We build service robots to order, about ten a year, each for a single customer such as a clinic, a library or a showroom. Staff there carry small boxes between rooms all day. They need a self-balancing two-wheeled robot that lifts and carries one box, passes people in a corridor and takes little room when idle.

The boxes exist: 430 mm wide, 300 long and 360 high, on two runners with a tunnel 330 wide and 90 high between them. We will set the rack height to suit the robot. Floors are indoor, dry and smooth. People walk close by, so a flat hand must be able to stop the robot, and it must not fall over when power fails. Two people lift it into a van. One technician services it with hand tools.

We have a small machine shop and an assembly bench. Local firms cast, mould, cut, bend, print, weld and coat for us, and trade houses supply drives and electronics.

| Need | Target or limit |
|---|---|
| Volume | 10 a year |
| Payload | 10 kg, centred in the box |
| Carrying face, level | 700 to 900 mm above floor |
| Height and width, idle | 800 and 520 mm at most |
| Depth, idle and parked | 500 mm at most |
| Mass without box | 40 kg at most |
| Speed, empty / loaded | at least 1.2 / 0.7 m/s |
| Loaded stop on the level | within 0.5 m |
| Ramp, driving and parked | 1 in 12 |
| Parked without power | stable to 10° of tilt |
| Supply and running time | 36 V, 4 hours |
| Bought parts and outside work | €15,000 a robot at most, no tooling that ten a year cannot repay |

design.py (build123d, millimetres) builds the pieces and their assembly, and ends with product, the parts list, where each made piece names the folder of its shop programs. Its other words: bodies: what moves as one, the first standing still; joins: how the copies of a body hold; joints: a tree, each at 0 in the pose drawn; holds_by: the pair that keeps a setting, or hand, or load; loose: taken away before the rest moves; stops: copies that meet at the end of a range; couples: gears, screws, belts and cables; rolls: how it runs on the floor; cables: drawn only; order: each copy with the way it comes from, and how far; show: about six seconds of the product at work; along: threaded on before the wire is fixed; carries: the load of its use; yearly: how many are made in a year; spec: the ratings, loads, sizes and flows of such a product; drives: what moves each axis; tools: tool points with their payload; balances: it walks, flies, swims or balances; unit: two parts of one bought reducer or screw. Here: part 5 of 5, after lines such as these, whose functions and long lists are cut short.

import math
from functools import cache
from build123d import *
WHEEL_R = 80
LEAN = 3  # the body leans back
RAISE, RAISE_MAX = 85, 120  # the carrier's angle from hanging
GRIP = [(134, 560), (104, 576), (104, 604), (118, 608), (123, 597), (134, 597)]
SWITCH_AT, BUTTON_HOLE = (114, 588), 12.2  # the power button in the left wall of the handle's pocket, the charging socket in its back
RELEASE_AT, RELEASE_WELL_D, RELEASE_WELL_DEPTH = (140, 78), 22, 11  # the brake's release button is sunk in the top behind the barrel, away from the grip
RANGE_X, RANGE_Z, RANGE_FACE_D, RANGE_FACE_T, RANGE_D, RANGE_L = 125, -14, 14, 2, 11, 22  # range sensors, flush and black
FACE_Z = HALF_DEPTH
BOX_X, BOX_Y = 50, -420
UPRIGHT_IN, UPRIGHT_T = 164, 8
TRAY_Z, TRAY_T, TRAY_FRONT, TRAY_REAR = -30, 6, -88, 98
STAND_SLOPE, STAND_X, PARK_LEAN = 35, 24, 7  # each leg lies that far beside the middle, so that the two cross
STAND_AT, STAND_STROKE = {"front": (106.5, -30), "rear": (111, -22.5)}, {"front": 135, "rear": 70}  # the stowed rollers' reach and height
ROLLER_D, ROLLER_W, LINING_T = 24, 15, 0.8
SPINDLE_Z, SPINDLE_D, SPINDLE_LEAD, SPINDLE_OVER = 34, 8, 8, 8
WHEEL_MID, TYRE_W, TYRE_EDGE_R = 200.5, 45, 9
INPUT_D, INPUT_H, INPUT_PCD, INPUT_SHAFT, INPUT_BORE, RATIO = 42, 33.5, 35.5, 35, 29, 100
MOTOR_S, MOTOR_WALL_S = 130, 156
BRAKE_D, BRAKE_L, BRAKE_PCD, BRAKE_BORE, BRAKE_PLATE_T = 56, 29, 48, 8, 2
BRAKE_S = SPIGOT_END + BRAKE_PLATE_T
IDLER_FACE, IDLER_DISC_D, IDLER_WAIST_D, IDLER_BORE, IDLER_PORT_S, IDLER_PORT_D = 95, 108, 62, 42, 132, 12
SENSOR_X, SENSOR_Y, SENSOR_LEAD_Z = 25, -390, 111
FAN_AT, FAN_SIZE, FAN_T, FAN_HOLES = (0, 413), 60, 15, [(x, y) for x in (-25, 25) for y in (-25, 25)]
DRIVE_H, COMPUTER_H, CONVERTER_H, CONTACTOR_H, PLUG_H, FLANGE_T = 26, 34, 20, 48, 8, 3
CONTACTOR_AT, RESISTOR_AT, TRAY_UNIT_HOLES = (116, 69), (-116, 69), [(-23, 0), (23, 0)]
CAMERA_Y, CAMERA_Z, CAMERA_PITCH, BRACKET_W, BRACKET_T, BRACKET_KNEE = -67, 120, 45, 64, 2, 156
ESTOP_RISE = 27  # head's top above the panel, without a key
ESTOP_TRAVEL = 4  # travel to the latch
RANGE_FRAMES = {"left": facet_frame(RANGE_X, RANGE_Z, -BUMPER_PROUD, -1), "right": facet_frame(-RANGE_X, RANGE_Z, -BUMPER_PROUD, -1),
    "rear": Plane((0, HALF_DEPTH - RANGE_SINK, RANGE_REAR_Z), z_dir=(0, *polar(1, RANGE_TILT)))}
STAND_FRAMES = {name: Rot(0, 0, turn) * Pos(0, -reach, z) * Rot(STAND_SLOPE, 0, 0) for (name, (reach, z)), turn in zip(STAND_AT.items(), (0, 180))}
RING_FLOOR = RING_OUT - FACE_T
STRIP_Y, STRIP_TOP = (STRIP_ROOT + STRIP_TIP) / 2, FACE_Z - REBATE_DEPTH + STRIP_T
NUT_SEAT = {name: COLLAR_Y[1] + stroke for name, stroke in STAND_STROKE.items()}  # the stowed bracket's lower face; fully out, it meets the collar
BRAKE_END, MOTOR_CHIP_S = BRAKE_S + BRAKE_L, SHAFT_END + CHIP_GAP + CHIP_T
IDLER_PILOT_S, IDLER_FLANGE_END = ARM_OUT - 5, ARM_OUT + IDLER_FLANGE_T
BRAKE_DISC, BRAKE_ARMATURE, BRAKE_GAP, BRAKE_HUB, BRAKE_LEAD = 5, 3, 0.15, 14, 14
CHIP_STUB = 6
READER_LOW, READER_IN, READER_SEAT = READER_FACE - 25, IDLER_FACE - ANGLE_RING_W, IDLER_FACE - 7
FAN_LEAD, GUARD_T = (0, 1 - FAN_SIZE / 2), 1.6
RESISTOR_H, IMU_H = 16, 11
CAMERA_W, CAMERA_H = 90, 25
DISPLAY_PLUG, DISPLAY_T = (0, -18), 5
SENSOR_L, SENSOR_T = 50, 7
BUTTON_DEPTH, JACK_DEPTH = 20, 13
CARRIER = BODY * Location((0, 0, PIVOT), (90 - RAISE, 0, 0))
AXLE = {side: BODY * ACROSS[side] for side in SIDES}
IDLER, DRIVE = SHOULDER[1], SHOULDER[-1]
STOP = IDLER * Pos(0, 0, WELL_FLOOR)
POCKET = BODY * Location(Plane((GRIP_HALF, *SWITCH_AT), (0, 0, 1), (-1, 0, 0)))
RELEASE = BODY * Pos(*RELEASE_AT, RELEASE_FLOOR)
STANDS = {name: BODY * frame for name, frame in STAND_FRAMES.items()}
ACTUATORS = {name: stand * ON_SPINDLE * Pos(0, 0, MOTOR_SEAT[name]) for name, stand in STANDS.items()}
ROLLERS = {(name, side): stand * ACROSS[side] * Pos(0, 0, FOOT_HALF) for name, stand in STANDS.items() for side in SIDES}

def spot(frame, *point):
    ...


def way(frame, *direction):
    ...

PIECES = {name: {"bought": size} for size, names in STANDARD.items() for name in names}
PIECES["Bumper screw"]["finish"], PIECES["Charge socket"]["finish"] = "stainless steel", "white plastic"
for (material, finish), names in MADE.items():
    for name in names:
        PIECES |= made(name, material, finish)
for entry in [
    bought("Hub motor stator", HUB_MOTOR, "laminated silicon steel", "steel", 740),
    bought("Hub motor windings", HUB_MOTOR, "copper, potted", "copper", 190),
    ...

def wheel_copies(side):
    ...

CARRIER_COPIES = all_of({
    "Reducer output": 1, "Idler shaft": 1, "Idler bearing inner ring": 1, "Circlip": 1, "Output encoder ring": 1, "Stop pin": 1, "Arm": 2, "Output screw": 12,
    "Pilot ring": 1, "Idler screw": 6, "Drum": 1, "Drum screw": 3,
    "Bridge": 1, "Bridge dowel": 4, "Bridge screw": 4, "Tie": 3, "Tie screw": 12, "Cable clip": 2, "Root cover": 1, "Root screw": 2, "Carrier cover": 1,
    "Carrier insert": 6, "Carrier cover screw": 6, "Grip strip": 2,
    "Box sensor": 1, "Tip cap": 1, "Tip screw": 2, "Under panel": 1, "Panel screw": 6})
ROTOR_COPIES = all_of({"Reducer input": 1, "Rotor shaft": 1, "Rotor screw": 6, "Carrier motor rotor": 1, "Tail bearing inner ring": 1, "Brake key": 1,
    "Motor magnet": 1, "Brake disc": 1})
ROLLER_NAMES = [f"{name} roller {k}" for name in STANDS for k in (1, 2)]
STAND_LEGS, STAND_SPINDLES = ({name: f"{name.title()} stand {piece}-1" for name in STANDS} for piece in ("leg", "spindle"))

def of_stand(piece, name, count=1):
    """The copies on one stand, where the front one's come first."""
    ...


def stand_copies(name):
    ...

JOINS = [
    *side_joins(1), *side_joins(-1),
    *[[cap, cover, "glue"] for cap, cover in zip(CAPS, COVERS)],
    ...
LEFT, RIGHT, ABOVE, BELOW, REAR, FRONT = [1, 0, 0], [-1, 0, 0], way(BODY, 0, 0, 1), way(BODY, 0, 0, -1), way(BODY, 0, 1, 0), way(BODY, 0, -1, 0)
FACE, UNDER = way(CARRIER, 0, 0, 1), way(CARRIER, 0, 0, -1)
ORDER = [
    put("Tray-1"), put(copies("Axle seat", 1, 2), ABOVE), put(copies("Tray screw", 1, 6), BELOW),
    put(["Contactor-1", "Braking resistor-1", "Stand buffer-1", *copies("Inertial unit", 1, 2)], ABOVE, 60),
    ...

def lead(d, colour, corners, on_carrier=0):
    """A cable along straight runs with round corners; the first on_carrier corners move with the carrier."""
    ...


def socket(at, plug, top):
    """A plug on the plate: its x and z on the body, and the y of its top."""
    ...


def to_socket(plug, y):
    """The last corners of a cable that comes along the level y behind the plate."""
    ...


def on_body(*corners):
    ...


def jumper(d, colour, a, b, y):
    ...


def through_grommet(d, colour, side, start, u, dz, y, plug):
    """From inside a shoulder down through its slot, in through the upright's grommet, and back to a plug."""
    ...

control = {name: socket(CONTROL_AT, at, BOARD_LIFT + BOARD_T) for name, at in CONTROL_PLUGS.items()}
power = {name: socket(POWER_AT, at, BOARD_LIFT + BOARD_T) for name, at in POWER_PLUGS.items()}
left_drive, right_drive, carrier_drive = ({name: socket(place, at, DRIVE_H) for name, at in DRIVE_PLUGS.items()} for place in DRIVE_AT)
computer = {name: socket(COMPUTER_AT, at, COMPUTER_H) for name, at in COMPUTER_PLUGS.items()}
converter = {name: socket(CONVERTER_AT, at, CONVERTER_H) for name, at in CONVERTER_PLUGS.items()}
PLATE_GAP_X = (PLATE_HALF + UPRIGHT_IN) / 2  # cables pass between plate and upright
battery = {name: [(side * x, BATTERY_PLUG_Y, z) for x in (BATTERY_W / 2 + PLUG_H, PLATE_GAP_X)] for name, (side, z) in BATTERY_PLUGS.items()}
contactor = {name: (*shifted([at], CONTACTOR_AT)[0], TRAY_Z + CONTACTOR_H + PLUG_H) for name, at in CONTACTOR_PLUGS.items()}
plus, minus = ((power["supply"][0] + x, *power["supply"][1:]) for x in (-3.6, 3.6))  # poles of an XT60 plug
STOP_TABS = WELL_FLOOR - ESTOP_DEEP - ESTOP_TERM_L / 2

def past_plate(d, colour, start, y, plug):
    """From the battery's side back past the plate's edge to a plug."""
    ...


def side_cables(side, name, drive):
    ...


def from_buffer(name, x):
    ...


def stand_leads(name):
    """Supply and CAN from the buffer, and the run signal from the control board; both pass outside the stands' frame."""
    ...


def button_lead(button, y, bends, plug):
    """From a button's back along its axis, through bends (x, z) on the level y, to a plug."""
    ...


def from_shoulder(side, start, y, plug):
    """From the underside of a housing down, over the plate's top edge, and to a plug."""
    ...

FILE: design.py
# Rails:
#   36 V, 30 A fused: battery, contactor, power board (fuse, capacitors, chopper for the braking resistor), the three servo drives (15 A, 30 A peak each), and back by the black lead.
#   24 V, 3 A: battery's fused logic outlet, converter; feeds the computer (0.7 A) and the control board, which charges the stands' buffer (0.75 A) and switches
#   brake (0.38 A), contactor coil (0.13 A) and fan (0.08 A).
#   24 V, 25 A peak: the buffer's 2.5 F, for the two stand motors (12 A peak each) and their brakes. They give 315 J down to 18 V; parking takes 185 J.
#   5 V, 2 A and 3.3 V: made on the control board, for light strips, inertial units and box sensor. Each drive feeds its encoders; the computer feeds camera, range sensors and display by USB.
# Loads and inputs:
#   Hub motors (three wires of 1.5 mm2 in PTFE, 17 A peak), their Hall sensors and the wheel encoders: left and right servo drive, through the hollow axles.
#   Carrier motor, motor encoder and output encoder: third servo drive. Brake, contactor coil, the stands' run signal, fan, light strips: outputs of the control board, all off in reset.
#   Inertial units, box sensor (through the idler shaft): inputs of the control board. The drives, the buffer and the stand motors share its CAN bus.
#   Stand motors: each has its own driver, brake and absolute encoder. The robot sets off only when both report their legs in and the buffer is full.
#   Range sensors: two look ahead whatever the carrier does, one behind.
#   Power button: starts the converter, which the control board then holds on. Held for 2 s, it makes the robot stop, park on its stands and switch itself off.
#   Stop button: one contact is an input of the control board; the other carries the 24 V of brake and contactor coil. The brake sets at once;
#   a capacitor holds the contactor for 1.4 s, in which the wheels stop the robot, and then the drives are cut.
#   The run signal and the buffer's charge pass the contactor's auxiliary contact. Whenever the drives or the 24 V go, the stand motors park the robot by themselves,
#   from the lean that they were last sent, and set their brakes; 5 s later the buffer switches them off.
#   Release button, in its well: lifts the carrier's brake for as long as it is pressed, also with the stop button down.
CABLES = [
    lead(6, "red", on_body(*battery["main"], (*battery["main"][1][:2], 90), (*contactor["in"][:2], 90), contactor["in"])),
    lead(6, "red", on_body(contactor["out"], (*contactor["out"][:2], 150)) + to_socket(plus, contactor["out"][1])),
    past_plate(6, "black", battery["return"], 56, minus),
    lead(4, "blue", on_body(contactor["coil"], (*contactor["coil"][:2], 170)) + to_socket(control["contactor"], contactor["coil"][1])),
    lead(4, "orange", on_body((*RESISTOR_AT, TRAY_Z + RESISTOR_H + PLUG_H), (*RESISTOR_AT, 150)) + to_socket(power["resistor"], RESISTOR_AT[1])),
    past_plate(4, "red", battery["logic"], 58, converter["in"]), jumper(3, "black", control["remote"], converter["remote"], 90),
    lead(4, "yellow", on_body(*from_buffer("in", 64), (-64, 58, 100)) + to_socket(control["buffer"], 58)), *stand_leads("front"), *stand_leads("rear"),
    lead(3, "black", on_body(*[tuple(RANGE_FRAMES["rear"].from_local_coords((0, 0, -RANGE_L - out))) for out in (0, 18)], (-12, 108, 200))
        + to_socket(computer["rear range"], 108)),  # long enough for the rear cover to come 150 away
    jumper(3, "red", converter["computer"], computer["supply"], 70), jumper(3, "red", converter["control"], control["supply"], 54),
    jumper(5, "red", power["carrier"], carrier_drive["supply"], 86), jumper(3, "grey", power["link"], control["link"], 46),
    jumper(3, "yellow", control["can"], left_drive["can in"], 74), jumper(3, "yellow", left_drive["can out"], right_drive["can in"], 64),
    jumper(3, "yellow", right_drive["can out"], carrier_drive["can in"], 60),
    jumper(3, "grey", computer["serial"], control["computer"], 66),
    *[jumper(1.5, colour, socket(FAN_AT, (x, FAN_LEAD[1]), FAN_T - PLUG_H), (control["fan"][0] - x, *control["fan"][1:]), 40)
        for colour, x in (("red", -1.2), ("black", 1.2))],
    *side_cables(1, "left", left_drive), *side_cables(-1, "right", right_drive),
    lead(5, "black", from_shoulder(-1, [(0, -37.5, UPRIGHT_IN - 4)], 92, carrier_drive["motor"])),
    lead(2.5, "grey", from_shoulder(-1, [(6.3, 36, 151.5), (20, 22, 153), (22, -14, 153), (6.5, -26, 153.5), (6.5, -60, 153.5)], 100, carrier_drive["hall"])),
    lead(4, "grey", from_shoulder(1, [(0, READER_LOW - 4, IDLER_FACE - 5)], 84, carrier_drive["angle"])),
    through_grommet(2.5, "blue", -1, [(0, -BRAKE_D / 2 - 2, BRAKE_S + BRAKE_LEAD)], 0, 3.5, 56, control["brake"]),
    through_grommet(2.5, "grey", -1, [(0, 0, MOTOR_CHIP_S + CHIP_STUB), (0, 0, MOTOR_CHIP_S + CHIP_STUB + 9), (-12, -12, MOTOR_CHIP_S + CHIP_STUB + 9),
        (-9, -40, 212), (-3.5, -52, 194)], -3.5, -1.5, 66, carrier_drive["encoder"]),
    through_grommet(3, "black", -1, [(0, DISPLAY_PLUG[1] - 4, RING_FLOOR - DISPLAY_T - 3), (0, -30, RING_FLOOR - DISPLAY_T - 3), (9, -38, 210), (3, -52, 198)],
        3, -1.5, 76, computer["display"]),
    *[through_grommet(3, "orange", 1, [(x, -7, STOP_TABS), (x, -20, STOP_TABS), (x / 2, -45, 192)], x / 2, -x / 2, 72 + x,
        (control["stop"][0] - x / 2, *control["stop"][1:])) for x in (-4.4, 4.4)],
    lead(3, "grey", [spot(CARRIER, *c) for c in [(SENSOR_X, SENSOR_Y + SENSOR_L / 2, 121), (SENSOR_X, -350, 121), (SENSOR_X, -325, SENSOR_LEAD_Z),
        (SENSOR_X, -88, SENSOR_LEAD_Z), (SENSOR_X, -54, 98.8), (SENSOR_X, -22, 98.5), (SENSOR_X, -22, 50), (SENSOR_X, 0, 0), (IDLER_PILOT_S, 0, 0)]]
         + from_shoulder(1, [(0, 0, IDLER_PORT_S)], 62, control["box"]), on_carrier=9),
    lead(4, "black", on_body((CAMERA_W / 2, CAMERA_Y - CAMERA_H / 2, CAMERA_Z), (86, CAMERA_Y - CAMERA_H / 2, CAMERA_Z),
        (86, 112, 128)) + to_socket(computer["camera"], 112)),
    button_lead(POCKET, 98, [(104, 520)], control["button"]),
    button_lead(RELEASE, 95, [(RELEASE_AT[0], 300), (control["release"][0], 300)], control["release"]),  # its loop lets the rear cover come 200 away
    lead(3.5, "red", on_body((0, GRIP[1][0] - JACK_DEPTH, SWITCH_AT[1]), (0, 76, SWITCH_AT[1]), (0, 76, 480), (-PLATE_GAP_X, 76, battery["charge"][0][2]),
        *battery["charge"][::-1])),
]


def stand_travel(name, lean):
    """How far a leg goes out until its rollers meet a level floor, when the body leans back by so much."""
    stand = Location((0, 0, WHEEL_R), (-lean, 0, 0)) * STAND_FRAMES[name]
    return math.floor(10 * (stand.position.Z - ROLLER_D / 2) / way(stand, 0, 1, 0)[2]) / 10


STAND_PARKED = {name: stand_travel(name, PARK_LEAN) for name in STANDS}  # 109 and 48: the setting of the stand motors' drivers

product = {
    "name": "Self-balancing box carrier",
    "yearly": 10,
    "pieces": PIECES,
    "bodies": {"body": ["Tray-1"], "left wheel": wheel_copies(1), "right wheel": wheel_copies(-1), "carrier": CARRIER_COPIES, "carrier rotor": ROTOR_COPIES,
        **{f"{name} stand": stand_copies(name) for name in STANDS}, **{f"{name} spindle": [spindle] for name, spindle in STAND_SPINDLES.items()},
        **{name: [f"Stand roller-{k}"] for k, name in enumerate(ROLLER_NAMES, 1)},
        "stop head": ["Stop button head-1"], "box": ["Box-1"]},
    "joins": JOINS,
    "joints": [
        {"name": "left wheel", "type": "hinge", "on": "body", "moves": "left wheel", "at": spot(AXLE[1], 0, 0, WHEEL_MID), "axis": LEFT},
        {"name": "right wheel", "type": "hinge", "on": "body", "moves": "right wheel", "at": spot(AXLE[-1], 0, 0, WHEEL_MID), "axis": LEFT},
        {"name": "carrier", "type": "hinge", "on": "body", "moves": "carrier", "at": spot(CARRIER, 0, 0, 0), "axis": RIGHT,
            "range": [-RAISE, RAISE_MAX - RAISE]},
        {"name": "carrier rotor", "type": "hinge", "on": "body", "moves": "carrier rotor", "at": spot(DRIVE, 0, 0, MOTOR_S), "axis": RIGHT},
        # On a level floor a stand goes its whole stroke only when the body leans away from it.
        *[{"name": f"{name} stand", "type": "slide", "on": "body", "moves": f"{name} stand", "at": spot(stand, STAND_X, NUT_SEAT[name], 0),
            "axis": way(stand, 0, -1, 0), "range": [0, STAND_STROKE[name]]} for name, stand in STANDS.items()],
        *[{"name": f"{name} spindle", "type": "hinge", "on": "body", "moves": f"{name} spindle", "at": spot(motor, 0, 0, 0), "axis": way(motor, 0, 0, -1)}
            for name, motor in ACTUATORS.items()],
        *[{"name": roller, "type": "hinge", "on": f"{name} stand", "moves": roller, "at": spot(frame, 0, 0, LINING_T + ROLLER_W / 2), "axis": LEFT,
            "holds_by": [f"Roller lining-{2 * k}", f"Stand roller-{k}"]} for k, (roller, ((name, _), frame)) in enumerate(zip(ROLLER_NAMES, ROLLERS.items()), 1)],
        {"name": "stop button", "type": "slide", "on": "body", "moves": "stop head", "at": spot(STOP, 0, 0, ESTOP_RISE), "axis": RIGHT,
            "range": [0, ESTOP_TRAVEL], "holds_by": ["Stop button body-1", "Stop button head-1"]},
        {"name": "box", "type": "slide", "on": "carrier", "moves": "box", "at": spot(CARRIER, BOX_X, BOX_Y, STRIP_TOP), "axis": FACE, "range": [0, 120],
            "loose": True},
    ],
    "stops": [{"joint": f"{name} stand", "at": at, "between": [*of_stand("Nut bracket", name), "Stand frame-1"]} for name in STANDS for at in (0, STAND_STROKE[name])],
    "couples": [{"follows": "carrier rotor", "drive": "carrier", "ratio": -RATIO, "between": ["Reducer input-1", "Reducer output-1"], "unit": True},
        *[{"follows": f"{name} spindle", "drive": f"{name} stand", "ratio": -360 / SPINDLE_LEAD, "between": [spindle, *of_stand("Stand nut", name)], "unit": True}
            for name, spindle in STAND_SPINDLES.items()]],

    "drives": [
        {"joint": "left wheel", "by": ["Hub motor stator-1", "Hub motor rotor-1"], "rated": 5, "peak": 12, "speed": 1080, "brake": False},
        {"joint": "right wheel", "by": ["Hub motor stator-2", "Hub motor rotor-2"], "rated": 5, "peak": 12, "speed": 1080, "brake": False},
        {"joint": "carrier", "by": ["Carrier motor stator-1", "Carrier motor rotor-1"], "rated": 67, "peak": 157, "speed": 45, "brake": True},
        # 0.13 N m rated and 0.43 N m peak on a lead of 8, at 4500 rpm; the brake holds 390 N. Easing the loaded robot over asks up to 240 N, for a second.
        *[{"joint": f"{name} stand", "by": [*of_stand("Stand motor", name), spindle], "rated": 90, "peak": 300, "speed": 600, "brake": True}
            for name, spindle in STAND_SPINDLES.items()],
    ],
    # 10 kg at the tool point takes 17.5 degrees of lean with the carrier level, and 15.3 with it tipped back by 15 for travel. The bumper meets the floor at 25,
    # which leaves 1.1 and 1.4 m/s2 for braking, against 3 when empty. Loaded, the controller holds the speed to 0.8 m/s, and the robot stops in 0.3 m.
    "tools": [{"on": "Carrier cover-1", "at": spot(CARRIER, 0, BOX_Y, FACE_Z), "payload_kg": 10}],
    "balances": True,
    "rolls": {"along": [0, -1, 0], "wheels": [["left wheel", "Tyre-1"], ["right wheel", "Tyre-2"]]},
    "carries": [{"on": ["Carrier cover-1"], "newtons": 100}],
    "cables": CABLES,
    "order": ORDER,
    "show": [
        {"light": True, "seconds": 0.3},
        {"move": {"roll": 500}, "seconds": 1.2},
        {"move": {"carrier": 19}, "seconds": 0.7},
        {"move": {"roll": 800}, "seconds": 0.8},
        {"move": {"carrier": -13}, "seconds": 0.9},
        {"move": {"carrier": 0, "roll": 0}, "seconds": 1.4},
        {"move": {f"{name} stand": stand_travel(name, LEAN) for name in STANDS}, "seconds": 0.7},
        {"move": {f"{name} stand": 0 for name in STANDS}, "seconds": 0.7},
    ],
    "spec": {"grams": 30000, "volts": 36},
}
